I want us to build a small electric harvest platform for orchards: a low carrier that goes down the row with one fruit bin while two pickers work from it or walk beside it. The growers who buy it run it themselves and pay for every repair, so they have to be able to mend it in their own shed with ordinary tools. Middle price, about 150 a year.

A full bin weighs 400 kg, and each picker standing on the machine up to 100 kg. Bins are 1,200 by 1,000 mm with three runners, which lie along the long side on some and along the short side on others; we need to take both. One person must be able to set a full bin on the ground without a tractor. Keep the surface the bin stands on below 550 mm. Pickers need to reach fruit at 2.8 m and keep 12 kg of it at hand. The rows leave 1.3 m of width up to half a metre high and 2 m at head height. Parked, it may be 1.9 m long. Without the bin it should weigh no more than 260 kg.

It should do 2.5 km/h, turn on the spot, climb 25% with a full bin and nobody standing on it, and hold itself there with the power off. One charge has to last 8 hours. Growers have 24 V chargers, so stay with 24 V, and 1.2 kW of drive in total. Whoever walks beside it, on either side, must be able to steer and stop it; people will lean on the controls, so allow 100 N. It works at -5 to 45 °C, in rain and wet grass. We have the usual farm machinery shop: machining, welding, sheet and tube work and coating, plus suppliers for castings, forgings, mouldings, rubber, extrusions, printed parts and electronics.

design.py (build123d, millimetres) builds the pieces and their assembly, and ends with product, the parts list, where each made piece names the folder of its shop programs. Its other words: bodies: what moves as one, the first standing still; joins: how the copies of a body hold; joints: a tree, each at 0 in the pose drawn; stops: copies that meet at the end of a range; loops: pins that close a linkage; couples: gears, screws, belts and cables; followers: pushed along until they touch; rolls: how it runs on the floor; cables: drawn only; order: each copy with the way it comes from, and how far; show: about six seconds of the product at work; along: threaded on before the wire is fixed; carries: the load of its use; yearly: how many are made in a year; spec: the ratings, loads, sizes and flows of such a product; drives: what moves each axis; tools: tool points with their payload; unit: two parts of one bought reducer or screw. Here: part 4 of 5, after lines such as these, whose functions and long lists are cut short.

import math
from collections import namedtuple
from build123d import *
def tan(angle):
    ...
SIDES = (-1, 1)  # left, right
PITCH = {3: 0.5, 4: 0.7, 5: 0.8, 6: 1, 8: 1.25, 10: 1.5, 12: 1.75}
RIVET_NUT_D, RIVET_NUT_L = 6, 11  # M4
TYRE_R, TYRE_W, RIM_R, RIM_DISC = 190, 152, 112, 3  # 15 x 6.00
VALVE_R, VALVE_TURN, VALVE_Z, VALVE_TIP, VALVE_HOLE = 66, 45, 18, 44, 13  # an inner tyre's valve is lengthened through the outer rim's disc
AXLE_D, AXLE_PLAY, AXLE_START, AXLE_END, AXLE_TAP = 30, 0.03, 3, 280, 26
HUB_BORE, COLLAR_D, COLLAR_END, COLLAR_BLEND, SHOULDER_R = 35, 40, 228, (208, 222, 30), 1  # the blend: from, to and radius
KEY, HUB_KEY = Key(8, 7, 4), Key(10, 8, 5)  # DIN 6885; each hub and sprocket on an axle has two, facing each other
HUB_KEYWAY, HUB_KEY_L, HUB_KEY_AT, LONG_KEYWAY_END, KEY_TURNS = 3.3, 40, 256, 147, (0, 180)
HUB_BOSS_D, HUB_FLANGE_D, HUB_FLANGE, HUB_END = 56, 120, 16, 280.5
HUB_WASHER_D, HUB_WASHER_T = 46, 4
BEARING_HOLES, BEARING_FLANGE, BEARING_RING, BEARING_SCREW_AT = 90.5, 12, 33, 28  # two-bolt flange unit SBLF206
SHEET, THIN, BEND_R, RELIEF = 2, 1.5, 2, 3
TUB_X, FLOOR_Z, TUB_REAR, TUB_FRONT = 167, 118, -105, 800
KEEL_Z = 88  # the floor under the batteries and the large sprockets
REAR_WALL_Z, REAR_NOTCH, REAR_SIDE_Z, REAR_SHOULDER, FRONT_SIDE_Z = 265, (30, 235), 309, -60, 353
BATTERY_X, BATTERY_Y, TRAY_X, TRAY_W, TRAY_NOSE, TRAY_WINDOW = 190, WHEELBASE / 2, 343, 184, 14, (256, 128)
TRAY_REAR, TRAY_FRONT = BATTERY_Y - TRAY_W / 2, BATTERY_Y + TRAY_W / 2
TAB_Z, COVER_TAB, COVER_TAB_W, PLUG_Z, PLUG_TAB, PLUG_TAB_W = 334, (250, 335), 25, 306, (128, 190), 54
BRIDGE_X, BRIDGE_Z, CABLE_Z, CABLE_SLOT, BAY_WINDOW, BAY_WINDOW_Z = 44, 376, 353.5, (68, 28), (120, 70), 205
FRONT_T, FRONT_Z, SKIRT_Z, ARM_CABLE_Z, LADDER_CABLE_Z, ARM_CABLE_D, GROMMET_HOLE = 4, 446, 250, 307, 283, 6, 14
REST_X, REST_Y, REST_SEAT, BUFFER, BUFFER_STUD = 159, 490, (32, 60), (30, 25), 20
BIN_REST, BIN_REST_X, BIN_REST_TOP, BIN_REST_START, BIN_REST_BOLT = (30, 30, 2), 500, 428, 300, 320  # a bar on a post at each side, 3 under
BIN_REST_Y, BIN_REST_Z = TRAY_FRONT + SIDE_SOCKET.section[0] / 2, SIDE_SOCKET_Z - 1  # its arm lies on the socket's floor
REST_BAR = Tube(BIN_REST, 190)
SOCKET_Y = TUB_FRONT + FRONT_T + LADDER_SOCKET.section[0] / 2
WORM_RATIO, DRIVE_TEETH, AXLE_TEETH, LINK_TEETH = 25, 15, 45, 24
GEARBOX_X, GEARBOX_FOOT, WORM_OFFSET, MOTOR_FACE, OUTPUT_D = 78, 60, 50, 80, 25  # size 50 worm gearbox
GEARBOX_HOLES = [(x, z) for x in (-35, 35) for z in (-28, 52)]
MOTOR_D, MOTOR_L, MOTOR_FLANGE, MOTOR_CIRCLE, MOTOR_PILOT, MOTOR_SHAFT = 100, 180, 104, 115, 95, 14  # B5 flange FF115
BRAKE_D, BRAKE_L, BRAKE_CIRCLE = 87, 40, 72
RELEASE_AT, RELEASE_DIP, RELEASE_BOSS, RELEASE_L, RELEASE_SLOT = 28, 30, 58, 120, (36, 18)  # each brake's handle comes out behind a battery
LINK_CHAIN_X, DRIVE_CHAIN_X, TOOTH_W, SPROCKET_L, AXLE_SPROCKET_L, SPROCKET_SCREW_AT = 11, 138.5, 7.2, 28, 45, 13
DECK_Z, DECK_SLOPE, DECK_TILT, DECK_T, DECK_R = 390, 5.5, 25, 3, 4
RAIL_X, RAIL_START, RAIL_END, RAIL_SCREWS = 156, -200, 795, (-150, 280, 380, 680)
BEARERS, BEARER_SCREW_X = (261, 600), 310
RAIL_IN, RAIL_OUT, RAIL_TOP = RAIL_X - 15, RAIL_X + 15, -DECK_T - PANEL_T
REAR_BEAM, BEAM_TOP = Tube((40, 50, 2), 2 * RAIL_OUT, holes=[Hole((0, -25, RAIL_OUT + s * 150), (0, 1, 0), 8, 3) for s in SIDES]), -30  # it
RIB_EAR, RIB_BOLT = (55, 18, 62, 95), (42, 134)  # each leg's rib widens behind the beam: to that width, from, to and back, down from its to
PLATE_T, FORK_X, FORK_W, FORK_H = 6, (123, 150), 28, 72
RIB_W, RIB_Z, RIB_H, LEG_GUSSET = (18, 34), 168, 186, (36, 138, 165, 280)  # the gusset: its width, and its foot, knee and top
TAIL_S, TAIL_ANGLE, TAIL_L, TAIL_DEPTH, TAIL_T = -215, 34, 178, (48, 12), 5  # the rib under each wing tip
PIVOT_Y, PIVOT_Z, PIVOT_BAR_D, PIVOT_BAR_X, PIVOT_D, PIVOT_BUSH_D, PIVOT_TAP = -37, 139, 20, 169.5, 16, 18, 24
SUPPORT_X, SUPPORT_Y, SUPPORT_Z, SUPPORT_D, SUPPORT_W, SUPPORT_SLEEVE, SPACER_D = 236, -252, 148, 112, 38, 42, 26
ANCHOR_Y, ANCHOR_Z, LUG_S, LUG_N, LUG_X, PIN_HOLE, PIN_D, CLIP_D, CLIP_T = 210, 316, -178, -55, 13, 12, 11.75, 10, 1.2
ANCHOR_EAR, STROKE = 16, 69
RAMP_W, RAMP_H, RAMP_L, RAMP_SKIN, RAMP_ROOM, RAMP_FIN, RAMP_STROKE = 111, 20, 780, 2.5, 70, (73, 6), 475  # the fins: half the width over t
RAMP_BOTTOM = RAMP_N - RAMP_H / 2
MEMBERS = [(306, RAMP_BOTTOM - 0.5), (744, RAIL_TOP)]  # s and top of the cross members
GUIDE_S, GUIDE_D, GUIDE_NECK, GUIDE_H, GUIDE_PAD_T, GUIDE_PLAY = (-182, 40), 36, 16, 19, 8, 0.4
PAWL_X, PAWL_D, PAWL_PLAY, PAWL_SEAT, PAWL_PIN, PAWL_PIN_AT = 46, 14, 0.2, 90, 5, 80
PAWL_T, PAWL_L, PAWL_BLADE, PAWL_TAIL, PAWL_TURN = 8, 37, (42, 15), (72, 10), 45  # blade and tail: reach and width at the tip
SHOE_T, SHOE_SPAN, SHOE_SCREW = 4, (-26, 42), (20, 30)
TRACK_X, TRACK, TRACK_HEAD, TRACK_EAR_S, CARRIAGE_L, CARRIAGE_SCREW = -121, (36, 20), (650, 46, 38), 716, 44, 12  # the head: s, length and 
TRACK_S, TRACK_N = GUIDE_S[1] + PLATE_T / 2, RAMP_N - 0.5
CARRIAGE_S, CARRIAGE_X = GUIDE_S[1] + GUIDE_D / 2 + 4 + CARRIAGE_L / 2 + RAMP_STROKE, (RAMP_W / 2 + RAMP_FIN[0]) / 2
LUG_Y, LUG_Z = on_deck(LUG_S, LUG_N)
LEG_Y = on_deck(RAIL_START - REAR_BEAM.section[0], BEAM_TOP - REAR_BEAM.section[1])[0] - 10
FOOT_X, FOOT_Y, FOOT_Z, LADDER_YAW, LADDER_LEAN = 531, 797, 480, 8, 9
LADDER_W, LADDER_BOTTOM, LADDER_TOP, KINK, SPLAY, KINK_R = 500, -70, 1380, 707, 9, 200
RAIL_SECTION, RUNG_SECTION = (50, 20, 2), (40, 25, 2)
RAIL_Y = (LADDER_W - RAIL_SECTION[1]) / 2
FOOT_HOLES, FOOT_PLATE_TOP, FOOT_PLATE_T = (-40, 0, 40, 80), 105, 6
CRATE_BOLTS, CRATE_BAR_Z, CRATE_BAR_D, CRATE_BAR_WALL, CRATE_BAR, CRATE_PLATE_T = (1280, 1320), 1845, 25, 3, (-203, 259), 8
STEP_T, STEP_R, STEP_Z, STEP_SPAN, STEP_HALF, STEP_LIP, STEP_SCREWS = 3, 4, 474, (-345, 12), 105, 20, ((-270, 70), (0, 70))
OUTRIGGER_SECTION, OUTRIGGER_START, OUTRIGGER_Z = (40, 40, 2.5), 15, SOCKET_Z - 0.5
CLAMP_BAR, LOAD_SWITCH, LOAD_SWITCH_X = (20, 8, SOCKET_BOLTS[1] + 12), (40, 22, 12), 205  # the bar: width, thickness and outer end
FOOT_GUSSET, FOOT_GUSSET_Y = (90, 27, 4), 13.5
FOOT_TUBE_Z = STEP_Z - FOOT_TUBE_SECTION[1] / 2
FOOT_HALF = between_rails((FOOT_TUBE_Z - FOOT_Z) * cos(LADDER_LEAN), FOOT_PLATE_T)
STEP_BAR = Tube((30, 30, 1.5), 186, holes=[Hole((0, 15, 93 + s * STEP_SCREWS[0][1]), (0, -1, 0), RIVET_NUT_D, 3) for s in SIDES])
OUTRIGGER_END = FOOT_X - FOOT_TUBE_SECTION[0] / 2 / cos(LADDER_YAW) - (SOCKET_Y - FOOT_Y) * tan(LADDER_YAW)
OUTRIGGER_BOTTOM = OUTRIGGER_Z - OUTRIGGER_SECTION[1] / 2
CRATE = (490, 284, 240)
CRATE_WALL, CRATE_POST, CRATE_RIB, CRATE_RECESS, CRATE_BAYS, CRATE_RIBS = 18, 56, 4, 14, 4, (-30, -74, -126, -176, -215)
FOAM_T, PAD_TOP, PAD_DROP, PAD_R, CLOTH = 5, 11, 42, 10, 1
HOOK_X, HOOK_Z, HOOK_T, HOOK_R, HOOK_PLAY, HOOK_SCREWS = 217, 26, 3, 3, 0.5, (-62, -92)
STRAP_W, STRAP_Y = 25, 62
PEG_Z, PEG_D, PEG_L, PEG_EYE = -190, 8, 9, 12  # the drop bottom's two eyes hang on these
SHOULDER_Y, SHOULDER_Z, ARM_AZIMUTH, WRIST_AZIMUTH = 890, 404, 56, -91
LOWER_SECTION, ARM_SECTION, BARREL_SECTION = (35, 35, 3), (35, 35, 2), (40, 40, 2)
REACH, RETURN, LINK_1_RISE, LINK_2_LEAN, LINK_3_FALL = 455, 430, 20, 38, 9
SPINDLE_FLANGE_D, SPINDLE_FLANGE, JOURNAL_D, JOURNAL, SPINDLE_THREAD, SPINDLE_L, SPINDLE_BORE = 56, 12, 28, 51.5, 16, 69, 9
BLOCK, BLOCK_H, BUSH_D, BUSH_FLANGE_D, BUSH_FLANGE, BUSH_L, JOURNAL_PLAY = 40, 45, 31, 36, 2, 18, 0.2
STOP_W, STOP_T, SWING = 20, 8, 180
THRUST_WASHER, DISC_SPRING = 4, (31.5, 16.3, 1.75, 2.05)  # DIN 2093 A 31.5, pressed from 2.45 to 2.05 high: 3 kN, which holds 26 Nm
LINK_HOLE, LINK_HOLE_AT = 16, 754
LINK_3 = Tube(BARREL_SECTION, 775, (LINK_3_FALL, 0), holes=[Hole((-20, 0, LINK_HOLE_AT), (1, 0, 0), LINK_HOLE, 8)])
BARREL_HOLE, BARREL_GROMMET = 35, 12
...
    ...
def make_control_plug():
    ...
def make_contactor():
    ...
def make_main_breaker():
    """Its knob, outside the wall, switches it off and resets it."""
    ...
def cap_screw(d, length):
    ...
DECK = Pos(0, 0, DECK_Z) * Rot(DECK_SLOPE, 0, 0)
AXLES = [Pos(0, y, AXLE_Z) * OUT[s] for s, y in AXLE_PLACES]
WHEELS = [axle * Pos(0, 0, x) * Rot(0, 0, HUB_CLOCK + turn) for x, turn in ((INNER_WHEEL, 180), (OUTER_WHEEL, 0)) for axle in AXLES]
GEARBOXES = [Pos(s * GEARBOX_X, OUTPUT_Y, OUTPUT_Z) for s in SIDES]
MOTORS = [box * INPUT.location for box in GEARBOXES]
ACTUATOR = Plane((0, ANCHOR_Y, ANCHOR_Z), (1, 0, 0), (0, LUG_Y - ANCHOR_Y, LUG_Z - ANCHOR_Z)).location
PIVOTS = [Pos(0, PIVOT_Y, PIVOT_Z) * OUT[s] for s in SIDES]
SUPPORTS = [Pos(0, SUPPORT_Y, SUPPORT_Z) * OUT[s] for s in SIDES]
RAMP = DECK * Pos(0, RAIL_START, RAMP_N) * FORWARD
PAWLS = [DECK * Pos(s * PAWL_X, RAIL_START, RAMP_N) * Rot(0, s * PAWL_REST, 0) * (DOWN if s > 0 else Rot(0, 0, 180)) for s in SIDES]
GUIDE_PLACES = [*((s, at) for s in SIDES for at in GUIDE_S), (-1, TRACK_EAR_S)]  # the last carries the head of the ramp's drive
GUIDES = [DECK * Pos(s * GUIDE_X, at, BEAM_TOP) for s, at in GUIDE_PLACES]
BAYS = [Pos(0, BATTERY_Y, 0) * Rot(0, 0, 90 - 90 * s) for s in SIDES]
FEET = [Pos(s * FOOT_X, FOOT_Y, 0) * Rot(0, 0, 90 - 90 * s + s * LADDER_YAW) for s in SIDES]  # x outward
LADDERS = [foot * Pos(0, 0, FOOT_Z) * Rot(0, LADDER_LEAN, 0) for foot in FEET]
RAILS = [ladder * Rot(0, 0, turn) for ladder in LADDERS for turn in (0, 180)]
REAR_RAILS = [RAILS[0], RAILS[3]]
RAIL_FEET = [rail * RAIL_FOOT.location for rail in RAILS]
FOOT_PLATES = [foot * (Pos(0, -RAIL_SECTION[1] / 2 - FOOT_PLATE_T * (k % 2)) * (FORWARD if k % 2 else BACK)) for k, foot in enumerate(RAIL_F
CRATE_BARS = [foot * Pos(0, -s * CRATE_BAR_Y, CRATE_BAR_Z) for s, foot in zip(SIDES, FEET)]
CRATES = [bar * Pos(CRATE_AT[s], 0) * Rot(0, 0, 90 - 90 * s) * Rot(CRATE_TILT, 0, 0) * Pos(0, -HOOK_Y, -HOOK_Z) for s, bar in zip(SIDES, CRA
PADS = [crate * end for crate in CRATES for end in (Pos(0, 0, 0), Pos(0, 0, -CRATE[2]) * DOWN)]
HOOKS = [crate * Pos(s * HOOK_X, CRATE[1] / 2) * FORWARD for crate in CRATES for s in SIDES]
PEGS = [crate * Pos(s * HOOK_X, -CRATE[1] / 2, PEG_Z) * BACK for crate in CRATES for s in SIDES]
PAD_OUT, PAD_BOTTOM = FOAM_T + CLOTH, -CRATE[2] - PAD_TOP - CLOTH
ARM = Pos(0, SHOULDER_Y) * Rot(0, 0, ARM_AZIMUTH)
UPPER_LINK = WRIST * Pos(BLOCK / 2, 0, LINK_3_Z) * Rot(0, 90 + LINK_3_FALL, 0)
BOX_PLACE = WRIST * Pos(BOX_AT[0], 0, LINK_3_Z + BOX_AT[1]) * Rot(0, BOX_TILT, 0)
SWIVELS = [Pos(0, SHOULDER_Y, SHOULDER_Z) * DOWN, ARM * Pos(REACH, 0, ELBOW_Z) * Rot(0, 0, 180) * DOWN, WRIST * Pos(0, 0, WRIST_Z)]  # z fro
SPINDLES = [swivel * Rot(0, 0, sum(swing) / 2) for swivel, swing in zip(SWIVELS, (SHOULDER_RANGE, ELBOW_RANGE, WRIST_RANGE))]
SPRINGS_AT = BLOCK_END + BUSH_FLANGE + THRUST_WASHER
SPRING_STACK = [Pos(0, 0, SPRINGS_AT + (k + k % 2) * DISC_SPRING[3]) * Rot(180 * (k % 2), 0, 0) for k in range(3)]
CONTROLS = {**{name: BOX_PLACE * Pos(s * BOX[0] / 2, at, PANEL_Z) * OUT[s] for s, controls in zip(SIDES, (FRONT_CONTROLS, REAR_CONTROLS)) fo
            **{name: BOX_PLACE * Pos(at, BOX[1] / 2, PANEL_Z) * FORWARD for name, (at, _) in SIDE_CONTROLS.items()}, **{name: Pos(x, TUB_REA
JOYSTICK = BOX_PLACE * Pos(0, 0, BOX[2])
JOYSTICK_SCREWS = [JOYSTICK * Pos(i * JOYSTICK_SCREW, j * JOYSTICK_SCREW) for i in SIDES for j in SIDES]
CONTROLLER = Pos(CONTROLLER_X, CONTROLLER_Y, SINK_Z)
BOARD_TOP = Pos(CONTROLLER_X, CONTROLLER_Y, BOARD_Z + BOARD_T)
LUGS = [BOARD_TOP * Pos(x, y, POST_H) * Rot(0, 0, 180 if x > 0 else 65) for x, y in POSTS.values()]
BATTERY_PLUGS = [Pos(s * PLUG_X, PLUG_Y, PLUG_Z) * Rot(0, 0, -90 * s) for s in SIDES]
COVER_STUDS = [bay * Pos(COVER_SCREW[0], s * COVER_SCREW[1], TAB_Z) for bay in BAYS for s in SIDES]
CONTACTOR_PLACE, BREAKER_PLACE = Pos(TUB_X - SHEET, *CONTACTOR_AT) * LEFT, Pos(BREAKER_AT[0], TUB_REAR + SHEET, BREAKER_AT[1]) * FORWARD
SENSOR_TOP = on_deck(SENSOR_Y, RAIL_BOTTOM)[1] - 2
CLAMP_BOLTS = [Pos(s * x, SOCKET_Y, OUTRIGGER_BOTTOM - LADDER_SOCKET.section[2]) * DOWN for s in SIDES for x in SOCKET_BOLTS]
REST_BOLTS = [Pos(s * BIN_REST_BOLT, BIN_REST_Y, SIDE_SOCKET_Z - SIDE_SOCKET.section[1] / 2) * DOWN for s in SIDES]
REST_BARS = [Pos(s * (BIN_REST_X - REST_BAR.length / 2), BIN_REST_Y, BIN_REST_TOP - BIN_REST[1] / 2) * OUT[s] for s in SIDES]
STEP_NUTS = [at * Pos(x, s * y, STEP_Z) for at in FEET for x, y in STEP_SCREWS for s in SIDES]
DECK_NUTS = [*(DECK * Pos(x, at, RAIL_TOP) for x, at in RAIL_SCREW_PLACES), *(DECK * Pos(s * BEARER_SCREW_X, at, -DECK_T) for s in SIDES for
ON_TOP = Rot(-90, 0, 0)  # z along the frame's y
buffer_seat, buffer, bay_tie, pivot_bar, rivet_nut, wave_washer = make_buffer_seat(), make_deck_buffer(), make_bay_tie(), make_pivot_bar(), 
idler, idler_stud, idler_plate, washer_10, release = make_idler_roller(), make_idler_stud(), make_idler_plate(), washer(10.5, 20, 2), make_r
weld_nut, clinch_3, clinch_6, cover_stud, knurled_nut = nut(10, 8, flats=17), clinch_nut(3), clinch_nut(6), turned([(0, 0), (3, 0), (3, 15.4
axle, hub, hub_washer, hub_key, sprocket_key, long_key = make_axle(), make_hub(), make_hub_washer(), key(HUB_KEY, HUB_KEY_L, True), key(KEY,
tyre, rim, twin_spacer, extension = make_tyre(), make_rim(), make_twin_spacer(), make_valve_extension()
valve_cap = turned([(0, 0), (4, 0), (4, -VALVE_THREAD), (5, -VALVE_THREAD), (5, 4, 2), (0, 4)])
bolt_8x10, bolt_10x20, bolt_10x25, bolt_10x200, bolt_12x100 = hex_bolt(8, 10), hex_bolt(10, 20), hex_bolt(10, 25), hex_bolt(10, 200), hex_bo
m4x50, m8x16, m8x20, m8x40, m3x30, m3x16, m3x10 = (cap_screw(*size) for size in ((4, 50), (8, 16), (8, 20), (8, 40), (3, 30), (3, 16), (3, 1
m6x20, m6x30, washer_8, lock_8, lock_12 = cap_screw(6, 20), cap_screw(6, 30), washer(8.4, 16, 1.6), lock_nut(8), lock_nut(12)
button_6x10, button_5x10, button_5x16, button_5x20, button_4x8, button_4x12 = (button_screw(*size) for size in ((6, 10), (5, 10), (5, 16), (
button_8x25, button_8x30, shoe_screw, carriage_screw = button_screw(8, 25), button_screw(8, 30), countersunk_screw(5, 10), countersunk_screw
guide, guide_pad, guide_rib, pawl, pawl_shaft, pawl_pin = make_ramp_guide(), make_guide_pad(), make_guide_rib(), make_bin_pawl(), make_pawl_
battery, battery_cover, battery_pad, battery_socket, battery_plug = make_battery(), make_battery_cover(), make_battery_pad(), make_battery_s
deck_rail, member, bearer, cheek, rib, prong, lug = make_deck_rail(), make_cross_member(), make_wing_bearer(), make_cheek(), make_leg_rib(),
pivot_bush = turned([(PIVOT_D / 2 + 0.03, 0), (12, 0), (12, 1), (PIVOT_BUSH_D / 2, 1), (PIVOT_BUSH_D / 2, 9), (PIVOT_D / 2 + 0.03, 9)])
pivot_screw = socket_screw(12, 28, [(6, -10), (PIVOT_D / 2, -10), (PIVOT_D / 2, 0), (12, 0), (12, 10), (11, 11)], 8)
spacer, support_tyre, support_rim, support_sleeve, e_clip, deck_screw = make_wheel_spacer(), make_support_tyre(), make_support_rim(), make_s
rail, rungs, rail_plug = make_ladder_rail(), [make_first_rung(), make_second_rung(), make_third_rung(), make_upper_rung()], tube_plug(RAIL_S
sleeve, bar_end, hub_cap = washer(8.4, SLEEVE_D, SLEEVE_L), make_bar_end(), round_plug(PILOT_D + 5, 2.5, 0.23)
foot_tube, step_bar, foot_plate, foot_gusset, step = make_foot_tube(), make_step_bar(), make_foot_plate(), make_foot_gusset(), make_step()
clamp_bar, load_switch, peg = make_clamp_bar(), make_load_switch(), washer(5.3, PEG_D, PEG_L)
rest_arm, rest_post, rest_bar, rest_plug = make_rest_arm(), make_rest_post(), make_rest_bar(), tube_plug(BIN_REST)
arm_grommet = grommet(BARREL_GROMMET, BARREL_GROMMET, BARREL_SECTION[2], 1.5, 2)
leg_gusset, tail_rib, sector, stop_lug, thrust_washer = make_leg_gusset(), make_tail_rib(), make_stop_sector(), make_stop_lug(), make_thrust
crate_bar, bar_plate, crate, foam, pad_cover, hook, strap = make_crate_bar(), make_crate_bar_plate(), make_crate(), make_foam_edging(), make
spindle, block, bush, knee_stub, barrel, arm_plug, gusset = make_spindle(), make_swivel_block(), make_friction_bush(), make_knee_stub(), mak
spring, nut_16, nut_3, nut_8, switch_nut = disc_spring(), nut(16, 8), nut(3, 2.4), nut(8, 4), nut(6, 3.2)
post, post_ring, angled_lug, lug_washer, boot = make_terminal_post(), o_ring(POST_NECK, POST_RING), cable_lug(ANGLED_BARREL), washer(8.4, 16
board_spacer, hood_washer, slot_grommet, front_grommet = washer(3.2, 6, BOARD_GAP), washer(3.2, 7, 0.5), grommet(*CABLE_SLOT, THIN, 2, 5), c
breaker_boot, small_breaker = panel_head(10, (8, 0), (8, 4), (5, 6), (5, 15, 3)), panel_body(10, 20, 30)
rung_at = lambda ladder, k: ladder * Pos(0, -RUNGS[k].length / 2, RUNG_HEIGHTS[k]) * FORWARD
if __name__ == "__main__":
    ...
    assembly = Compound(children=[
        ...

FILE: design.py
        *[at * Pos(x, y, -8) * DOWN * m8x20 for at in MOTORS for x, y in MOTOR_SCREWS],  # Motor screw

        *[at * Pos(x, y, -MOTOR_L - BRAKE_L) * DOWN * m4x50 for at in MOTORS for x, y in BRAKE_SCREWS],  # Brake screw
        *[at * Pos(x, GEARBOX_FOOT + FRONT_T, z) * FORWARD * washer_8 for at in GEARBOXES for x, z in GEARBOX_HOLES],  # Gearbox washer
        *[at * Pos(x, GEARBOX_FOOT + FRONT_T + 1.6, z) * FORWARD * m8x20 for at in GEARBOXES for x, z in GEARBOX_HOLES],  # Gearbox screw, thread lock

        *[at * Rot(0, 0, turn) * Pos(0, HUB_BORE / 2 - HUB_KEY.depth, HUB_KEY_AT) * hub_key for at in AXLES for turn in KEY_TURNS],  # Hub key
        *[at * Rot(0, 0, 90) * hub for at in AXLES],  # Hub
        *[at * Pos(0, 0, HUB_END) * hub_washer for at in AXLES],  # Hub washer
        *[at * Pos(0, 0, HUB_END + HUB_WASHER_T) * bolt_10x25 for at in AXLES],  # Hub bolt, thread lock
        *[at * tyre for at in WHEELS],  # Tyre
        *[at * rim for at in WHEELS],  # Rim
        *[at * Pos(0, 0, RIM_DISC / 2) * twin_spacer for at in WHEELS[:4]],  # Twin spacer
        *[at * Pos(*polar(VALVE_R, VALVE_TURN), VALVE_TIP) * extension for at in WHEELS[:4]],  # Valve extension
        *[at * Pos(*polar(VALVE_R, VALVE_TURN), VALVE_TIP) * valve_cap for at in WHEELS[4:]],  # Valve cap
        *[at * Pos(x, y, RIM_DISC / 2) * washer_10 for at in WHEELS[4:] for x, y in STUDS],  # Wheel washer
        *[at * Pos(x, y, RIM_DISC / 2 + 2) * bolt_10x200 for at in WHEELS[4:] for x, y in STUDS],  # Wheel bolt
        *[at * Pos(0, 0, RIM_DISC / 2) * hub_cap for at in WHEELS[4:]],  # Hub cap

        *[Pos(s * BATTERY_X, BATTERY_Y, KEEL_Z) * battery for s in SIDES],  # Battery
        *[bay * battery_cover for bay in BAYS],  # Battery cover
        *[Pos(s * BATTERY_PAD_AT[0], BATTERY_Y + BATTERY_PAD_AT[1], TAB_Z - BATTERY_PAD[2]) * battery_pad for s in SIDES],  # Battery pad
        *[at * Pos(0, 0, THIN) * wave_washer for at in COVER_STUDS],  # Cover washer
        *[at * Pos(0, 0, THIN + 0.5) * knurled_nut for at in COVER_STUDS],  # Cover nut
        *[at * battery_socket for at in BATTERY_PLUGS],  # Battery socket
        *[at * battery_plug for at in BATTERY_PLUGS],  # Battery plug
        *[at * Pos(0, y, PLUG[2]) * m6x30 for at in BATTERY_PLUGS for y in PLUG_SCREWS],  # Socket screw
        CONTACTOR_PLACE * make_contactor(),  # Contactor-1
        BREAKER_PLACE * make_main_breaker(),  # Main breaker-1
        CONTROLS["control breaker"] * small_breaker,  # Control breaker-1
        CONTROLS["charge breaker"] * small_breaker,  # Charge breaker-1
        *[CONTROLS[name] * breaker_boot for name in ("control breaker", "charge breaker")],  # Breaker boot
        CONTROLS["charge socket"] * panel_body(20, 26, 30),  # Charging socket-1
        CONTROLS["charge socket"] * panel_head(20, (14, 0), (14, 5), (12.5, 5), (12.5, 12, 2)),  # Charging cap-1
        *[at * Pos(s * SWITCHGEAR_SCREW, 0, -SHEET) * DOWN * button_5x10 for at in (CONTACTOR_PLACE, BREAKER_PLACE) for s in SIDES],  # Switchgear screw, thread lock
        Pos(-SENSOR_X, SENSOR_Y, SENSOR_TOP - SENSOR_L) * turned(bush_profile(0, 8, SENSOR_L)),  # Deck sensor-1
        *[Pos(-SENSOR_X, SENSOR_Y, z) * nut_8 for z in (REAR_SIDE_Z + SHEET, REAR_SIDE_Z - 4)],  # Sensor nut
        *[Pos(0, y, CABLE_Z) * FORWARD * slot_grommet for y in (TRAY_REAR, TRAY_FRONT - THIN)],  # Slot grommet
        *[Pos(0, TUB_FRONT, z) * FORWARD * front_grommet for z in (ARM_CABLE_Z, LADDER_CABLE_Z)],  # Front grommet
        CONTROLLER * make_heat_sink(),  # Heat sink-1
        CONTROLLER * make_gap_pad(),  # Gap pad-1
        *[CONTROLLER * Pos(x, y) * board_spacer for x, y in BOARD_SCREWS],  # Board spacer
        CONTROLLER * Pos(0, 0, BOARD_GAP) * make_controller_board(),  # Controller board-1
        *[BOARD_TOP * Pos(x, y) * post for x, y in POSTS.values()],  # Terminal post
        *[BOARD_TOP * Pos(x, y, (POST_SHOULDER + HOOD_ROOM) / 2) * post_ring for x, y in POSTS.values()],  # Post seal
        BOARD_TOP * Pos(*HEADER_AT) * make_control_socket(),  # Control socket-1
        CONTROLLER * make_hood_gasket(),  # Hood gasket-1
        CONTROLLER * make_controller_hood(),  # Controller hood-1
        *[CONTROLLER * Pos(x, y, HOOD_H) * hood_washer for x, y in BOARD_SCREWS],  # Hood washer
        *[CONTROLLER * Pos(x, y, HOOD_H + 0.5) * m3x30 for x, y in BOARD_SCREWS],  # Hood screw
        *[CONTROLLER * Pos(x, y) * m6x20 for x, y in SINK_SCREWS],  # Sink screw
        *[at * angled_lug for at in LUGS[:-1]],  # Cable lug
        LUGS[-1] * cable_lug(STRAIGHT_BARREL),  # Straight lug-1
        *[at * Pos(0, 0, LUG_T) * lug_washer for at in LUGS],  # Lug washer
        *[at * Pos(0, 0, LUG_T + 0.5) * m8x16 for at in LUGS],  # Lug screw
        *[at * boot for at in LUGS],  # Terminal boot
        BOARD_TOP * Pos(*HEADER_AT) * make_control_plug(),  # Control plug-1

        ACTUATOR * make_actuator_case(),  # Actuator case-1
        ACTUATOR * make_actuator_rod(),  # Actuator rod-1
        Pos(-ANCHOR_GRIP / 2, ANCHOR_Y, ANCHOR_Z) * LEFT * make_anchor_pin(),  # Anchor pin-1
        Pos(-ROD_GRIP / 2, LUG_Y, LUG_Z) * LEFT * make_rod_pin(),  # Rod pin-1
        *[Pos(grip / 2 + 0.35, y, z) * RIGHT * Rot(0, 0, -90) * e_clip for grip, y, z in ((ANCHOR_GRIP, ANCHOR_Y, ANCHOR_Z), (ROD_GRIP, LUG_Y, LUG_Z))],  # Pin clip
        *[DECK * Pos(s * RAIL_X, RAIL_START, RAIL_TOP - 25) * FORWARD * deck_rail for s in SIDES],  # Deck rail
        *[DECK * Pos(-RAIL_IN, at, top - 10) * RIGHT * member for at, top in MEMBERS],  # Cross member
        *[DECK * Pos(s * RAIL_OUT, at, -DECK_T - 25) * OUT[s] * bearer for s in SIDES for at in BEARERS],  # Wing bearer
        DECK * Pos(-RAIL_OUT, RAIL_START - 20, BEAM_TOP - 25) * RIGHT * make_rear_beam(),  # Rear beam-1
        *[Pos(x, 0, 0) * RIGHT * cheek for x in (-RAIL_OUT - PLATE_T, RAIL_OUT)],  # Cheek
        *[upright(s, SPACER_START, LEG_Y - PLATE_T / 2, RIB_Z + 8, PLATE_T) * rib for s in SIDES],  # Leg rib
        *[upright(s, SPACER_START, SUPPORT_Y + (SPACER_D + PLATE_T) / 2, 0, PLATE_T) * leg_gusset for s in SIDES],  # Leg gusset
        *[DECK * Pos(s * SPACER_START, TAIL_S, -DECK_T) * Rot(0, 0, 90 - s * (90 + TAIL_ANGLE)) * BACK * Pos(0, 0, -TAIL_T * (s > 0)) * tail_rib for s in SIDES],  # Tail rib
        *[Pos(s * (SPACER_START - RIB_BOLT[0]), LEG_Y - PLATE_T, RIB_Z + 8 + RIB_BOLT[1]) * BACK * bolt_8x10 for s in SIDES],  # Leg bolt, thread lock
        *[at * rivet_nut for at in (*DECK_NUTS, *STEP_NUTS)],  # Rivet nut
        *[DECK * Pos(s * x - PLATE_T / 2, RAIL_START - 37, BEAM_TOP) * RIGHT * prong for s in SIDES for x in FORK_X],  # Fork prong
        *[DECK * Pos(x, RAIL_START, LUG_N) * RIGHT * lug for x in (-LUG_X - PLATE_T, LUG_X)],  # Actuator lug
        *[DECK * upright(s, 0, at, 0, PLATE_T) * guide_rib for s, at in GUIDE_PLACES],  # Guide rib
        *[at * Pos(0, 0, -GUIDE_PAD_T) * guide_pad for at in GUIDES],  # Guide pad
        *[at * guide for at in GUIDES[:4]],  # Ramp guide
        *[at * Pos(0, 0, GUIDE_H) * button_8x25 for at in GUIDES[:4]],  # Guide screw, thread lock
        DECK * make_ramp_drive(),  # Ramp drive-1
        DECK * Pos(0, CARRIAGE_S, CARRIAGE_N) * make_ramp_carriage(),  # Ramp carriage-1
        DECK * Pos(TRACK_X, TRACK_S - PLATE_T, TRACK_N) * BACK * m8x16,  # Track screw, thread lock-1
        GUIDES[4] * Pos(0, 0, 5) * cap_screw(8, 12),  # Head screw, thread lock-1
        RAMP * make_ramp(),  # Ramp-1
        *[RAMP * Pos(x, -RAMP_H / 2 + 0.02, z) * BACK * carriage_screw for x, z in CARRIAGE_SCREWS],  # Carriage screw, thread lock
        DECK * Pos(0, RAIL_START, RAMP_BOTTOM) * Rot(0, 180, 0) * make_ramp_shoe(),  # Ramp shoe-1
        *[RAMP * Pos(x, -RAMP_H / 2 - SHOE_T + 0.02, z) * BACK * shoe_screw for x, z in SHOE_SCREWS],  # Shoe screw, thread lock
        *[at * Pos(0, 0, -PAWL_T / 2) * pawl for at in PAWLS],  # Bin pawl
        *[at * Pos(0, -PAWL_SEAT) * ON_TOP * pawl_shaft for at in PAWLS],  # Pawl shaft
        *[RAMP * Pos(x, RAMP_H / 2 - 1, z) * BACK * pawl_pin for x, z in PAWL_PINS],  # Pawl pin
        *[at * Pos(0, 0, RAIL_OUT - 1) * pivot_bush for at in PIVOTS],  # Pivot bush
        *[at * Pos(0, 0, PIVOT_BAR_X + 10) * pivot_screw for at in PIVOTS],  # Pivot screw, thread lock
        DECK * Pos(0, 0, RAIL_TOP) * make_rear_panel(),  # Rear panel-1
        DECK * Pos(0, 0, RAIL_TOP) * make_front_panel(),  # Front panel-1
        DECK * make_deck(),  # Deck-1
        *[DECK * Pos(x, at, -0.02) * deck_screw for x, at in DECK_SCREWS],  # Deck screw
        *[at * Pos(0, 0, SPACER_START) * spacer for at in SUPPORTS],  # Wheel spacer
        *[at * Pos(0, 0, SUPPORT_X) * support_sleeve for at in SUPPORTS],  # Support sleeve
        *[at * Pos(0, 0, SUPPORT_X) * support_rim for at in SUPPORTS],  # Support rim
        *[at * Pos(0, 0, SUPPORT_X) * support_tyre for at in SUPPORTS],  # Support tyre
        *[at * Pos(0, 0, SUPPORT_X + SUPPORT_SLEEVE / 2) * bolt_12x100 for at in SUPPORTS],  # Support bolt
        *[at * Pos(0, 0, RAIL_OUT) * DOWN * lock_12 for at in SUPPORTS],  # Support nut

        Pos(-OUTRIGGER_START, SOCKET_Y, OUTRIGGER_Z) * LEFT * make_left_outrigger(),  # Left outrigger-1
        Pos(OUTRIGGER_START, SOCKET_Y, OUTRIGGER_Z) * RIGHT * make_right_outrigger(),  # Right outrigger-1
        *[at * Pos(0, -FOOT_HALF, FOOT_TUBE_Z) * FORWARD * foot_tube for at in FEET],  # Foot tube
        *[at * Pos(STEP_SCREWS[0][0], -STEP_BAR.length / 2, STEP_Z - 15) * FORWARD * step_bar for at in FEET],  # Step bar
        *[at * foot_plate for at in FOOT_PLATES],  # Foot plate
        *[upright(s, OUTRIGGER_END - (y + FOOT_GUSSET[2] / 2) * tan(LADDER_YAW), SOCKET_Y + y, STEP_Z - 30, FOOT_GUSSET[2]) * foot_gusset for s in SIDES for y in (-FOOT_GUSSET_Y, FOOT_GUSSET_Y)],  # Foot gusset
        *[Pos(0, SOCKET_Y, OUTRIGGER_BOTTOM + OUTRIGGER_SECTION[2]) * Rot(0, 0, 90 - 90 * s) * clamp_bar for s in SIDES],  # Clamp bar
        *[Pos(s * LOAD_SWITCH_X, SOCKET_Y, OUTRIGGER_BOTTOM) * DOWN * load_switch for s in SIDES],  # Load switch
        *[at * washer_10 for at in CLAMP_BOLTS],  # Outrigger washer
        *[at * Pos(0, 0, 2) * bolt_10x20 for at in CLAMP_BOLTS],  # Outrigger bolt, thread lock
        *[Pos(s * BIN_REST_START, BIN_REST_Y, BIN_REST_Z) * OUT[s] * rest_arm for s in SIDES],  # Rest arm
        *[Pos(s * BIN_REST_X, BIN_REST_Y, BIN_REST_Z) * Rot(0, 0, 90 - 90 * s) * rest_post for s in SIDES],  # Rest post
        *[at * rest_bar for at in REST_BARS],  # Rest bar
        *[at * end * rest_plug for at in REST_BARS for end in (DOWN, Pos(0, 0, REST_BAR.length))],  # Rest plug
        *[Pos(s * BIN_REST_BOLT, BIN_REST_Y, BIN_REST_Z - BIN_REST[1] / 2 + BIN_REST[2]) * weld_nut for s in SIDES],  # Rest nut
        *[at * washer_10 for at in REST_BOLTS],  # Rest washer
        *[at * Pos(0, 0, 2) * bolt_10x20 for at in REST_BOLTS],  # Rest bolt, thread lock
        *[at * Pos(0, 0, STEP_Z) * step for at in FEET],  # Step
        *[at * Pos(0, 0, STEP_T) * button_4x12 for at in STEP_NUTS],  # Step screw, thread lock
        *[at * rail for at in RAILS],  # Ladder rail
        *[rung_at(at, 0) * rungs[0] for at in LADDERS],  # First rung
        *[rung_at(at, 1) * rungs[1] for at in LADDERS],  # Second rung
        *[rung_at(at, 2) * rungs[2] for at in LADDERS],  # Third rung
        *[rung_at(at, k) * rungs[3] for at in LADDERS for k in (3, 4, 5)],  # Upper rung
        *[at * Pos(0, RAIL_Y, LADDER_TOP) * rail_plug for at in RAILS],  # Rail plug
        *[at * Pos(0, RAIL_SECTION[1] / 2, h) * BACK * sleeve for at in RAIL_FEET for h in FOOT_HOLES],  # Rail sleeve
        *[at * Pos(0, LADDER_W / 2, h) * BACK * sleeve for at in REAR_RAILS for h in CRATE_BOLTS],  # Rail sleeve
        *[at * Pos(0, RAIL_SECTION[1] / 2, h) * ON_TOP * washer_8 for at in RAIL_FEET for h in FOOT_HOLES],  # Foot washer
        *[at * Pos(0, RAIL_SECTION[1] / 2 + 1.6, h) * ON_TOP * button_8x30 for at in RAIL_FEET for h in FOOT_HOLES],  # Foot screw
        *[at * Pos(0, LADDER_W / 2, CRATE_BOLTS[0]) * FORWARD * bar_plate for at in REAR_RAILS],  # Crate bar plate
        *[at * Pos(CRATE_BAR[0], 0) * RIGHT * crate_bar for at in CRATE_BARS],  # Crate bar
        *[at * Pos(x, 0) * OUT[s] * bar_end for at in CRATE_BARS for s, x in zip(SIDES, CRATE_BAR)],  # Bar end
        *[at * Pos(0, LADDER_W / 2 + CRATE_PLATE_T, h) * FORWARD * m8x40 for at in REAR_RAILS for h in CRATE_BOLTS],  # Crate bar screw
        *[at * Pos(0, LADDER_W / 2 - RAIL_SECTION[1], h) * BACK * washer_8 for at in REAR_RAILS for h in CRATE_BOLTS],  # Crate bar washer
        *[at * Pos(0, LADDER_W / 2 - RAIL_SECTION[1] - 1.6, h) * BACK * lock_8 for at in REAR_RAILS for h in CRATE_BOLTS],  # Crate bar nut
        *[at * crate for at in CRATES],  # Crate
        *[at * foam for at in PADS],  # Foam edging
        *[at * pad_cover for at in PADS],  # Pad cover
        *[at * Pos(s * (CRATE[0] / 2 + PAD_OUT), STRAP_Y, -CRATE[2] / 2) * OUT[s] * strap for at in CRATES for s in SIDES],  # Crate strap
        *[at * hook for at in HOOKS],  # Crate hook
        *[at * Pos(0, z, HOOK_T) * button_5x16 for at in HOOKS for z in HOOK_SCREWS],  # Hook screw
        *[at * peg for at in PEGS],  # Peg sleeve
        *[at * Pos(0, 0, PEG_L) * button_5x20 for at in PEGS],  # Peg screw
        CRATES[0] * Pos(0, CRATE[1] / 2, PAD_BOTTOM - CLOTH) * make_shut_flap(),  # Shut flap-1
        CRATES[1] * Pos(0, CRATE[1] / 2 - CRATE_WALL / 2, PAD_BOTTOM) * Rot(FLAP_HANG, 0, 0) * Pos(0, 0, -CLOTH) * make_open_flap(),  # Open flap-1

        *[at * spindle for at in SPINDLES],  # Spindle
        SWIVELS[0] * Pos(0, 0, BUSH_FLANGE) * make_shoulder_block(),  # Shoulder block-1
        *[at * Pos(0, 0, BUSH_FLANGE) * block for at in SWIVELS[1:]],  # Swivel block
        *[at * end * bush for at in SWIVELS for end in (Pos(0, 0, 0), Pos(0, 0, BLOCK_END + BUSH_FLANGE) * DOWN)],  # Friction bush
        *[at * Pos(0, 0, -STOP_T) * sector for at in SPINDLES],  # Stop sector
        SWIVELS[0] * Pos(BLOCK / 2, 0) * RIGHT * make_shoulder_lug(),  # Shoulder lug-1
        *[at * Pos(BLOCK / 2, 0) * RIGHT * stop_lug for at in SWIVELS[1:]],  # Stop lug
        *[at * Pos(0, 0, BLOCK_END + BUSH_FLANGE) * thrust_washer for at in SPINDLES],  # Thrust washer
        *[at * seat * spring for at in SWIVELS for seat in SPRING_STACK],  # Disc spring
        *[at * Pos(0, 0, SPRINGS_AT + len(SPRING_STACK) * DISC_SPRING[3]) * nut_16 for at in SWIVELS],  # Swivel nut, thread lock
        ARM * Pos(0, 0, SHOULDER_Z + SPINDLE_FLANGE) * make_shoulder_stub(),  # Shoulder stub-1
        ARM * Pos(0, 0, LINK_1_Z) * Rot(0, 90 - LINK_1_RISE, 0) * make_lower_link(),  # Lower link-1
        *[at * Pos(0, 0, BLOCK_END) * barrel for at in SWIVELS[1:]],  # Swivel barrel
        *[at * Pos(BLOCK / 2, 0, BLOCK_END + BARREL_HOLE) * LEFT * arm_grommet for at in SWIVELS[1:]],  # Arm grommet
        *[ARM * at * knee_stub for at in (Pos(REACH, 0, ELBOW_Z + SPINDLE_FLANGE), Pos(REACH - RETURN, 0, WRIST_Z - SPINDLE_FLANGE) * Rot(0, 180, 0))],  # Knee stub
        ARM * Pos(REACH, 0, LINK_2_Z) * Rot(0, -LINK_2_LEAN, 0) * make_middle_link(),  # Middle link-1
        UPPER_LINK * make_upper_link(),  # Upper link-1
        UPPER_LINK * Pos(-BLOCK / 2, 0, LINK_HOLE_AT) * RIGHT * grommet(LINK_HOLE, LINK_HOLE, BARREL_SECTION[2], 1.5, 2),  # Link grommet-1
        *[at * arm_plug for at in (*(swivel * Pos(0, 0, BLOCK_END + BARREL.length) for swivel in SWIVELS[1:]), UPPER_LINK * Pos(0, 0, LINK_3.length))],  # Arm plug
        *[BOX_PLACE * Pos(0, y) * BACK * gusset for y in (-BLOCK / 2, BLOCK / 2 + SHEET)],  # Box gusset
        BOX_PLACE * make_box_base(),  # Box base-1
        *[BOX_PLACE * Pos(STRIP_AT[0], s * STRIP_AT[1]) * DOWN * clinch_3 for s in SIDES],  # Strip nut
        BOX_PLACE * Pos(BOX_CABLE, 0) * cable_bushing(SHEET),  # Box grommet-1
        BOX_PLACE * Pos(STRIP_AT[0], 0, SHEET) * make_terminal_strip(),  # Terminal strip-1
        *[BOX_PLACE * Pos(STRIP_AT[0], s * STRIP_AT[1], SHEET + 12) * m3x16 for s in SIDES],  # Strip screw
        BOX_PLACE * Pos(0, 0, SHEET) * make_box_gasket(),  # Box gasket-1
        BOX_PLACE * make_control_box(),  # Control box-1
        BOX_PLACE * Pos(0, -BOX_Y) * BACK * make_left_box_side(),  # Left box side-1
        BOX_PLACE * Pos(0, BOX_Y + SHEET) * BACK * make_right_box_side(),  # Right box side-1

        BOX_PLACE * Pos(0, 0, BOX_FOOT) * make_box_frame(),  # Box frame-1
        *[BOX_PLACE * Pos(x, y) * DOWN * button_4x8 for x, y in BOX_SCREWS],  # Box screw
        JOYSTICK * make_joystick_body(),  # Joystick body-1
        JOYSTICK * make_joystick_lever(),  # Joystick lever-1
        *[at * Pos(0, 0, 2.5) * m3x10 for at in JOYSTICK_SCREWS],  # Joystick screw
        *[at * Pos(0, 0, -SHEET) * DOWN * nut_3 for at in JOYSTICK_SCREWS],  # Joystick nut
        CONTROLS["speed"] * panel_body(10, 22, 14),  # Speed potentiometer-1
        CONTROLS["speed"] * panel_head(10, (12, 0), (12, 3), (10, 4), (9, 17, 2)),  # Speed knob-1
        CONTROLS["stop"] * panel_body(16, 21, 26),  # Stop contact block-1
        CONTROLS["stop"] * panel_head(16, (10.5, 0), (10.5, 9), (13, 9), (13, 16, 5)),  # Stop button-1
        CONTROLS["key"] * panel_body(16, 21, 26),  # Key switch-1
        CONTROLS["key"] * panel_head(16, (10.5, 0), (10.5, 9, 1.5)),  # Key bezel-1
        CONTROLS["buzzer"] * panel_body(16, 21, 26),  # Warning buzzer-1
        CONTROLS["buzzer"] * make_buzzer_bezel(),  # Buzzer bezel-1
        CONTROLS["timer"] * make_timer_key(),  # Timer key-1
        CONTROLS["deck"] * make_deck_toggle(),  # Deck toggle-1
        *[CONTROLS[name] * switch_nut for name in ("timer", "deck")],  # Switch nut
    ])


# ======== The product
def some(name, *numbers):
    return [f"{name}-{k}" for k in numbers]


def first(count, *names):
    return [f"{name}-{k + 1}" for name in names for k in range(count)]


def one(k, *names):
    return [f"{name}-{k}" for name in names]


def batch(name, k, size):
    """The kth lot of so many copies."""
    return some(name, *range((k - 1) * size + 1, k * size + 1))


def point(frame, *at):
    return [round(v, 3) for v in (frame * Pos(*at)).position]


def heading(frame, *way):
    return [round(v, 5) for v in ((frame * Pos(*way)).position - frame.position).normalized()]


def thread(d, start, end, male=False, pitch=None):
    return {"male": male, "d": d, "pitch": pitch or PITCH[d], "from": list(start), "to": list(end)}


def made(material, finish, *names, **more):
    return {name: {"folder": name.lower().replace(" ", "_"), "material": material, "finish": finish, **more} for name in names}


def unit(name, material, finish, grams, *threads):
    return {"bought": name, "material": material, "finish": finish, "grams": grams, **({"threads": list(threads)} if threads else {})}


STEEL, ALLOY, EXTRUSION, TUBING = "structural steel S355", "aluminium 5052-H32", "aluminium 6063-T6", "aluminium 6061-T6"
GREEN, GREY, BLACK, ZINC, CANVAS = "#12703f paint", "#d9dadf paint", "#1d1e22 paint", "zinc steel", "#0c9268 fabric"
WHEEL = "turf wheel 15 x 6.00 with angled valve, 4 x M10 on PCD 100, 260 kg"
SUPPORT_WHEEL = "support wheel 112 x 38 with polyurethane tread, plain bearing and sleeve, 350 kg"
FLANGE_BEARING = "sealed two-bolt flange ball bearing unit SBLF206, 30 bore"
GEARBOX = f"worm gearbox size 50, {WORM_RATIO}:1, 160 Nm peak, with output shaft and lip seals"
MOTOR = "DC permanent-magnet traction motor 24 V 600 W 3000 rpm, 140 A for 10 s, with thermal switch, IP54"
BRAKE = "spring-applied disc brake 24 V 20 W 3 Nm with latching hand release"
ACTUATOR_UNIT = f"self-locking linear actuator 24 V 75 W, 6 kN, {STROKE} stroke, with limit switches"
RAMP_UNIT = f"self-locking track actuator 24 V 75 W, 2.5 kN, {RAMP_STROKE} stroke, with limit switches"
JOYSTICK_UNIT = "two-axis Hall joystick 5 V, sprung to its middle, IP65 with its flange gasket"
set_screw_seats = lambda bore, hub_d, *sides: [thread(6, (0, s * hub_d / 2, SPROCKET_SCREW_AT), (0, s * (bore / 2 + HUB_KEYWAY), SPROCKET_SCREW_AT)) for s in sides]
wall_threads = [thread(5, (s * SWITCHGEAR_SCREW, 0, 0), (s * SWITCHGEAR_SCREW, 0, 11)) for s in SIDES]
panel_thread = lambda d, male: thread(d, (0, 0, 0), (0, 0, 6), male, 0.75 if d < 12 else 1)

PIECES = {
    **made(STEEL, GREEN, "Rear tub", "Front tub", "Spine plate", "Rear bulkhead", "Front bulkhead", "Battery tray", "Front plate", "Front skirt", "Spine tie", "Bay tie", "Buffer seat", "Ladder socket", "Arm bracket",
           "Pivot bar", "Tunnel roof", "Horn cap", "Tub web", "Rear web", "Bearing doubler", "Front doubler", "Idler plate", "Sensor bracket", "Anchor seat", "Anchor lug", "Shoulder block", "Shoulder lug"),
    **made(STEEL, "#8a9084 paint", "Side socket"),  # coated with the chassis, then sprayed grey
    **made("galvanised steel DX51D", ZINC, "Rear chain guard", "Front chain guard", "Left drive guard", "Right drive guard"),
    **made(ALLOY, "#8c999e aluminium", "Rear panel", "Front panel"),
    **made("acetal (POM)", "black plastic", "Idler roller", "Friction bush"),
    **made("alloy steel 42CrMo4", "blackened steel", "Axle"),  # from bar that is sold quenched and tempered
    **made(TUBING, "aluminium", "Hub", "Ramp"),
    **made(STEEL, ZINC, "Hub washer", "Idler stud", "Ramp shoe", "Bin pawl", "Pawl shaft"),
    **made("brass C360", "brass", "Ramp guide"),
    **made(ALLOY, BLACK, "Battery cover"),
    **made("foam", "black foam", "Battery pad", "Hood gasket"),
    **made("rubber EPDM", "black rubber", "Box gasket"),
    **made(EXTRUSION, "aluminium", "Heat sink", "Twin spacer"),
    **made("silicone", "grey silicone", "Gap pad"),
    **made("FR4", "green plastic", "Controller board"),
    **made("PA12", "black paint", "Controller hood"),
    **made("steel C45", ZINC, "Anchor pin", "Rod pin"),
    **made(STEEL, "#b4b49a zinc steel", "Deck rail", "Cross member", "Wing bearer", "Rear beam", "Cheek", "Leg rib", "Leg gusset", "Tail rib", "Wheel spacer", "Fork prong", "Actuator lug", "Guide rib", "Guide pad"),
    **made(ALLOY, GREY, "Deck", "Step", "Stop sector", "Stop lug", "Box gusset", "Box base"),
    **made(STEEL, GREY, "Rest arm", "Rest post", "Rest bar", "Left outrigger", "Right outrigger", "Clamp bar", "Foot tube", "Step bar", "Foot plate", "Foot gusset"),
    **made(TUBING, GREY, "Spindle", "Swivel block", "Shoulder stub", "Lower link", "Swivel barrel", "Knee stub", "Middle link", "Upper link"),
    **made(TUBING, GREY, "Ladder rail", "First rung", "Second rung", "Third rung", "Upper rung"),
    **made(TUBING, "#27392f paint", "Crate bar"),
    **made(ALLOY, "#27392f paint", "Crate bar plate", "Bar end"),
    **made("stainless steel 304", "stainless steel", "Crate hook", "Thrust washer"),
    **made("fabric", CANVAS, "Pad cover", "Crate strap", "Shut flap", "Open flap"),
    **made(ALLOY, "aluminium", "Control box", "Left box side", "Right box side", "Box frame"),

    "Weld nut": unit("hexagon weld nut DIN 929 M10", "steel", GREEN, 9, thread(10, (0, 0, 0), (0, 0, 8))),
    "Deck buffer": unit("rubber buffer 30 x 25 with M8 stud", "rubber", "black rubber", 35, thread(8, (0, 0, 0), (0, 0, -BUFFER_STUD), True)),
    "Rivet nut": unit("steel blind rivet nut M4 with flush head", "steel", ZINC, 1.2, thread(4, (0, 0, -4), (0, 0, -RIVET_NUT_L))),
    "Bearing housing": unit(FLANGE_BEARING, "cast iron", "#2c4a7a paint", 400),
    "Bearing insert": unit(FLANGE_BEARING, "bearing steel", "steel", 170, thread(6, (0, 20, BEARING_SCREW_AT), (0, AXLE_D / 2, BEARING_SCREW_AT))),
    "Link sprocket": unit(f"sprocket 08B-1, {LINK_TEETH} teeth, 30 bore with two keyways", "steel", "blackened steel", 510, *set_screw_seats(AXLE_D, 50, *SIDES)),
    "Axle sprocket": unit(f"lightened sprocket 08B-1, {AXLE_TEETH} teeth, 30 bore with two keyways", "steel", "blackened steel", 1270, *set_screw_seats(AXLE_D, 50, *SIDES)),
    "Drive sprocket": unit(f"sprocket 08B-1, {DRIVE_TEETH} teeth, 25 bore with keyway", "steel", "blackened steel", 290, *set_screw_seats(OUTPUT_D, 45, 1)),
    "Sprocket key": unit(f"parallel key DIN 6885 B 8 x 7 x {SPROCKET_L}", "steel", "steel", 12),
    "Long key": unit(f"parallel key DIN 6885 B 8 x 7 x {AXLE_SPROCKET_L}", "steel", "steel", 20),
    "Hub key": unit(f"parallel key DIN 6885 A 10 x 8 x {HUB_KEY_L}", "steel", "steel", 24),
    "Link chain": unit(f"high-strength roller chain 08B-1, 24 kN, {len(LINK_ROLLERS)} links with joining link", "steel", "blackened steel", 1130),
    "Drive chain": unit(f"high-strength roller chain 08B-1, 24 kN, {len(DRIVE_ROLLERS)} links with joining link", "steel", "blackened steel", 475),
    "Gearbox case": unit(GEARBOX, "aluminium", "#5f7fa6 paint", 1900, *(thread(8, (x, GEARBOX_FOOT, z), (x, GEARBOX_FOOT - 18, z)) for x, z in GEARBOX_HOLES),
                         *(thread(8, point(INPUT.location, x, y, 0), point(INPUT.location, x, y, 14)) for x, y in MOTOR_SCREWS)),
    "Worm": unit(GEARBOX, "steel", "steel", 400),
    "Worm wheel": unit(GEARBOX, "bronze", "bronze", 1200),
    "Motor stator": unit(MOTOR, "steel", BLACK, 3500, *(thread(4, (x, y, -MOTOR_L), (x, y, 13 - MOTOR_L)) for x, y in BRAKE_SCREWS)),
    "Motor rotor": unit(MOTOR, "steel", "steel", 2000),
    "Brake magnet": unit(BRAKE, "steel", ZINC, 1000, thread(8, (0, RELEASE_BOSS, -RELEASE_AT), (0, RELEASE_BOSS - 13, -RELEASE_AT))),
    "Release handle": unit("handle rod M8 x 120 with knob", "steel", ZINC, 50, thread(8, (0, 0, 0), (0, 0, -12), True)),
    "Brake disc": unit(BRAKE, "steel", "blackened steel", 100),
    "Tyre": unit(WHEEL, "rubber", "#26262a rubber", 2300, thread(8, (*polar(VALVE_R, VALVE_TURN), VALVE_TIP - 10), (*polar(VALVE_R, VALVE_TURN), VALVE_TIP), True, 0.8)),
    "Valve cap": unit("tyre valve cap", "PA6", "black plastic", 0.5, thread(8, (0, 0, -VALVE_THREAD), (0, 0, 0), False, 0.8)),
    "Valve extension": unit("rigid tyre valve extension 150", "PA6", "black plastic", 10, thread(8, (0, 0, -VALVE_THREAD), (0, 0, 0), False, 0.8)),
    "Rim": unit(WHEEL, "steel", "#d5d9e2 paint", 1200),
    "Support tyre": unit(SUPPORT_WHEEL, "TPU", "#1d1e22 rubber", 220),
    "Support rim": unit(SUPPORT_WHEEL, "steel", "#d5d9e2 paint", 160),
    "Support sleeve": unit(SUPPORT_WHEEL, "steel", ZINC, 50),
    "Battery": unit("lead-gel battery 12 V 100 Ah, group 27", "lead and polypropylene", "#3a3c40 plastic", 35000),
    "Battery socket": unit("two-pole power connector SB 175, 175 A, 280 A peak", "PC", "grey plastic", 130),
    "Battery plug": unit("two-pole power connector SB 175, 175 A, 280 A peak, on the battery's leads", "PC", "grey plastic", 130),
    "Contactor": unit("sealed DC contactor 200 A, coil 24 V 8 W", "PA6", "black plastic", 450, *wall_threads),
    "Main breaker": unit("sealed circuit breaker and isolator 150 A, in place of a main fuse", "PA6", "black plastic", 130, *wall_threads),
    "Control breaker": unit("push-to-reset circuit breaker 3 A, M10 bush", "PA6", "black plastic", 15, panel_thread(10, True)),
    "Charge breaker": unit("push-to-reset circuit breaker 15 A, M10 bush", "PA6", "black plastic", 15, panel_thread(10, True)),
    "Breaker boot": unit("sealing boot with M10 panel nut", "PVC", "black plastic", 3, panel_thread(10, False)),
    "Charging socket": unit("sealed three-pole charging socket 24 V 16 A, M20 bush", "PA6", "black plastic", 20, panel_thread(20, True)),
    "Charging cap": unit("M20 panel nut with sealing cap", "PA6", "black plastic", 6, panel_thread(20, False)),
    "Load switch": unit("sealed bonded strain switch 24 V, two-wire, with plug", "PA6", "grey plastic", 20),
    "Deck sensor": unit("inductive sensor M8 x 1, range 4, 24 V, two-wire", "stainless steel", "stainless steel", 20, thread(8, (0, 0, 0), (0, 0, SENSOR_L), True, 1)),
    "Slot grommet": unit("oval rubber grommet 68 x 28", "rubber", "black rubber", 6),
    "Front grommet": unit("strain-relief grommet for 6 mm cable, hole 14, 4 mm sheet", "rubber", "black rubber", 1),
    "Box grommet": unit("strain-relief grommet for 6 mm cable, hole 14, 2 mm sheet", "rubber", "black rubber", 1),
    "Arm grommet": unit("rubber grommet 12 for 2 mm sheet", "rubber", "black rubber", 0.5),
    "Link grommet": unit("rubber grommet 16 for 2 mm sheet", "rubber", "black rubber", 0.7),
    "Board spacer": unit("nylon spacer 6 x 3.2 x 2.5", "PA6", "white plastic", 0.1),
    "Terminal post": unit("solder-in power terminal M8, 250 A", "brass", "tin", 45, thread(8, (0, 0, POST_H), (0, 0, POST_H - 16))),
    "Cable lug": unit("angled tubular cable lug M8 with shrink sleeve", "copper", "tin", 15),
    "Straight lug": unit("tubular cable lug M8 with shrink sleeve", "copper", "tin", 15),
    "Terminal boot": unit("rubber boot for an M8 terminal", "rubber", "black rubber", 3),
    "Control socket": unit("AMPSEAL upright header with flange seal, 35 poles, 17 A, IP67", "PBT-GF30", "black plastic", 35),
    "Control plug": unit("AMPSEAL keyed and latched plug, 35 poles, 17 A, IP67", "PBT-GF30", "black plastic", 35),
    "Ramp drive": unit(RAMP_UNIT, "aluminium", "#3a3c40 paint", 2000, thread(8, (TRACK_X, TRACK_S, TRACK_N), (TRACK_X, TRACK_S + 13, TRACK_N))),
    "Ramp carriage": unit(RAMP_UNIT, "aluminium", "aluminium", 100, *(thread(6, (-CARRIAGE_X, s * CARRIAGE_SCREW, 0), (-CARRIAGE_X, s * CARRIAGE_SCREW, CARRIAGE_H)) for s in SIDES)),
    "Actuator case": unit(ACTUATOR_UNIT, "aluminium", "#3a3c40 paint", 2900),
    "Actuator rod": unit(ACTUATOR_UNIT, "stainless steel", "stainless steel", 600),
    "Pivot bush": unit("flanged polymer plain bush 16 x 18 x 9", "PA6", "grey plastic", 1),
    "Pivot screw, thread lock": unit("shoulder screw 16 x 10, M12, of the ISO 7379 pattern", "steel", "blackened steel", 65, thread(12, (0, 0, -10), (0, 0, -28), True)),
    "Rail plug": unit("ribbed tube plug 50 x 20", "LDPE", "light grey plastic", 5),
    "Hub cap": unit("ribbed tube plug 65 x 2.5", "LDPE", "light grey plastic", 10),
    "Rest plug": unit("ribbed tube plug 30 x 30", "LDPE", "grey plastic", 4),
    "Rest nut": unit("hexagon weld nut DIN 929 M10", "steel", GREY, 9, thread(10, (0, 0, 0), (0, 0, 8))),
    "Rail sleeve": unit("spacer sleeve 12 x 8.4 x 20", "steel", ZINC, 9),
    "Peg sleeve": unit("spacer sleeve 8 x 5.3 x 9", "PA6", "black plastic", 0.3),
    "Arm plug": unit("ribbed tube plug 40 x 40", "LDPE", "grey plastic", 7),
    "Crate": unit("bottomless picking crate 490 x 284 x 240 with M5 inserts", "HDPE", "#f0dc14 plastic", 1600,
                  *(thread(5, (s * HOOK_X, CRATE[1] / 2, z), (s * HOOK_X, CRATE[1] / 2 - 15, z)) for s in SIDES for z in HOOK_SCREWS),
                  *(thread(5, (s * HOOK_X, -CRATE[1] / 2, PEG_Z), (s * HOOK_X, 15 - CRATE[1] / 2, PEG_Z)) for s in SIDES)),
    "Foam edging": unit("clip-on foam edge guard for an 18 mm wall", "foam", "dark grey foam", 35),
    "Disc spring": unit("disc spring DIN 2093 A 31.5, 2.45 high when free", "spring steel", "blackened steel", 8),
    "Terminal strip": unit(f"terminal strip, {STRIP_POLES} poles, 10 A", "PA6", "white plastic", 20),
    "Joystick body": unit(JOYSTICK_UNIT, "PA6", "light grey plastic", 70),
    "Joystick lever": unit(JOYSTICK_UNIT, "TPE", "black rubber", 30),
    "Speed potentiometer": unit("sealed panel potentiometer 5k, M10 bush", "steel", "steel", 15, panel_thread(10, True)),
    "Speed knob": unit("knob 20 with skirt and panel nut", "aluminium", "#e8e6dc plastic", 8, panel_thread(10, False)),
    "Stop contact block": unit("sealed emergency stop switch 16 mm, two normally closed contacts, 24 V 3 A", "PA6", "black plastic", 14, panel_thread(16, True)),
    "Stop button": unit("latching mushroom head 26 for a 16 mm emergency stop", "PA6", "#b0281e plastic", 6, panel_thread(16, False)),
    "Key switch": unit("sealed key switch 16 mm, 24 V 3 A", "zinc", "black plastic", 22, panel_thread(16, True)),
    "Timer key": unit("sealed push button switch, M6 bush, 24 V 1 A", "PA6", "black plastic", 4, panel_thread(6, True)),
    "Deck toggle": unit("sealed toggle switch (on)-off-(on), M6 bush, 24 V 3 A", "steel", "steel", 5, panel_thread(6, True)),
    "Key bezel": unit("bezel nut for a 16 mm key switch", "zinc", "black plastic", 5, panel_thread(16, False)),
    "Warning buzzer": unit("sealed buzzer with lamp 16 mm, 24 V 0.5 W", "PA6", "black plastic", 12, panel_thread(16, True)),
    "Buzzer bezel": unit("bezel nut with lens for a 16 mm buzzer", "PC", "#c0281e plastic", 2, panel_thread(16, False)),
    **{name: {"bought": size} for size, names in {
        "CLINCH M6": ["Clinch nut", "Socket nut"], "CLINCH M3": ["Strip nut"], "STUD M6x16": ["Cover stud"], "DIN466 M6": ["Cover nut"], "ISO4762 M10x25": ["Bearing screw"], "ISO4026 M6x5": ["Bearing set screw"],
        "ISO4026 M6x8": ["Sprocket set screw"], "ISO7040 M8": ["Crate bar nut"], "ISO7380 M6x10": ["Guard screw, thread lock", "Drive guard screw, thread lock"], "DIN137 M6": ["Cover washer"], "DIN137 M8": ["Lug washer"],
        "ISO4762 M4x50": ["Brake screw"], "ISO7089 M8": ["Gearbox washer", "Foot washer", "Crate bar washer"], "ISO7089 M10": ["Idler washer", "Wheel washer", "Outrigger washer", "Rest washer"], "NYLON M3": ["Hood washer"],
        "ISO4762 M8x20": ["Motor screw", "Gearbox screw, thread lock"], "ISO4017 M10x25": ["Hub bolt, thread lock", "Idler bolt, thread lock"], "ISO4017 M10x200": ["Wheel bolt"], "ISO4762 M6x30": ["Socket screw"],
        "ISO7380 M5x10": ["Switchgear screw, thread lock"], "ISO4035 M8x1": ["Sensor nut"], "ISO4762 M3x30": ["Hood screw"], "ISO4762 M6x20": ["Sink screw"], "DIN6799 10": ["Pin clip"], "ORING 14x2": ["Post seal"],
        "ISO4762 M8x16": ["Lug screw", "Track screw, thread lock"], "ISO4762 M8x12": ["Head screw, thread lock"], "ISO7380 M8x25": ["Guide screw, thread lock"], "ISO10642 M6x16": ["Carriage screw, thread lock"],
        "ISO10642 M5x10": ["Shoe screw, thread lock"], "ISO2338 5x18": ["Pawl pin"], "ISO10642 M4x16": ["Deck screw"], "ISO7380 M4x12": ["Step screw, thread lock"], "ISO7380 M4x8": ["Box screw"],
        "ISO4017 M8x10": ["Leg bolt, thread lock"], "ISO4017 M12x100": ["Support bolt"], "ISO7040 M12": ["Support nut"], "ISO4017 M10x20": ["Outrigger bolt, thread lock", "Rest bolt, thread lock"], "ISO7380 M8x30": ["Foot screw"], "ISO4762 M8x40": ["Crate bar screw"],
        "ISO7380 M5x16": ["Hook screw"], "ISO7380 M5x20": ["Peg screw"], "ISO4035 M16x1.5": ["Swivel nut, thread lock"], "ISO4762 M3x16": ["Strip screw"],
        "ISO4762 M3x10": ["Joystick screw"], "ISO4032 M3": ["Joystick nut"], "ISO4035 M6x0.75": ["Switch nut"]}.items() for name in names},
}
PIECES["Spindle"] = {**PIECES["Spindle"], "threads": [thread(SPINDLE_THREAD, (0, 0, JOURNAL + SPINDLE_RELIEF[0]), (0, 0, SPINDLE_L), True, 1.5)]}

CORNERS = ["rear left", "front left", "rear right", "front right"]
HANDS = list(zip((1, 2), SIDES, ("left", "right")))  # copy number, side, name
DECK_FRAME = [*first(2, "Deck rail", "Cross member", "Cheek", "Leg rib", "Leg gusset", "Leg bolt, thread lock", "Tail rib", "Wheel spacer", "Actuator lug", "Pivot bush"), *first(4, "Wing bearer", "Fork prong"), "Rear beam-1",
              *first(len(GUIDES), "Guide rib", "Guide pad"), *first(len(DECK_NUTS), "Rivet nut")]
RIVETED = [*(f"Deck rail-{k}" for k in (1, 2) for _ in RAIL_SCREWS), *first(4, "Wing bearer"), *(tube for k in (1, 2) for tube in one(k, "Step bar", "Foot tube") for _ in SIDES)]  # the tube of each rivet nut
FLAPS, BEAMS = ["Shut flap-1", "Open flap-1"], ["Left outrigger-1", "Right outrigger-1"]
BLOCKS, STOP_LUGS = ["Shoulder block-1", *first(2, "Swivel block")], ["Shoulder lug-1", *first(2, "Stop lug")]
PANEL_BODIES, PANEL_HEADS = one(1, "Speed potentiometer", "Stop contact block", "Key switch", "Warning buzzer"), one(1, "Speed knob", "Stop button", "Key bezel", "Buzzer bezel")
BOX_SHELL = one(1, "Control box", "Left box side", "Right box side", "Box frame")
spindle_set = lambda k: [*one(k, "Spindle", "Stop sector", "Thrust washer", "Swivel nut, thread lock"), *batch("Disc spring", k, 3)]
block_set = lambda k: [*batch("Friction bush", k, 2), *one(k - 1, "Swivel block", "Stop lug", "Swivel barrel", "Arm grommet", "Arm plug")]
link_keys = lambda k: [*batch("Sprocket key", k, 2), *batch("Sprocket set screw", k, 2)]
long_keys = lambda k: [*batch("Long key", k, 2), *batch("Sprocket set screw", 5 + k, 2)]
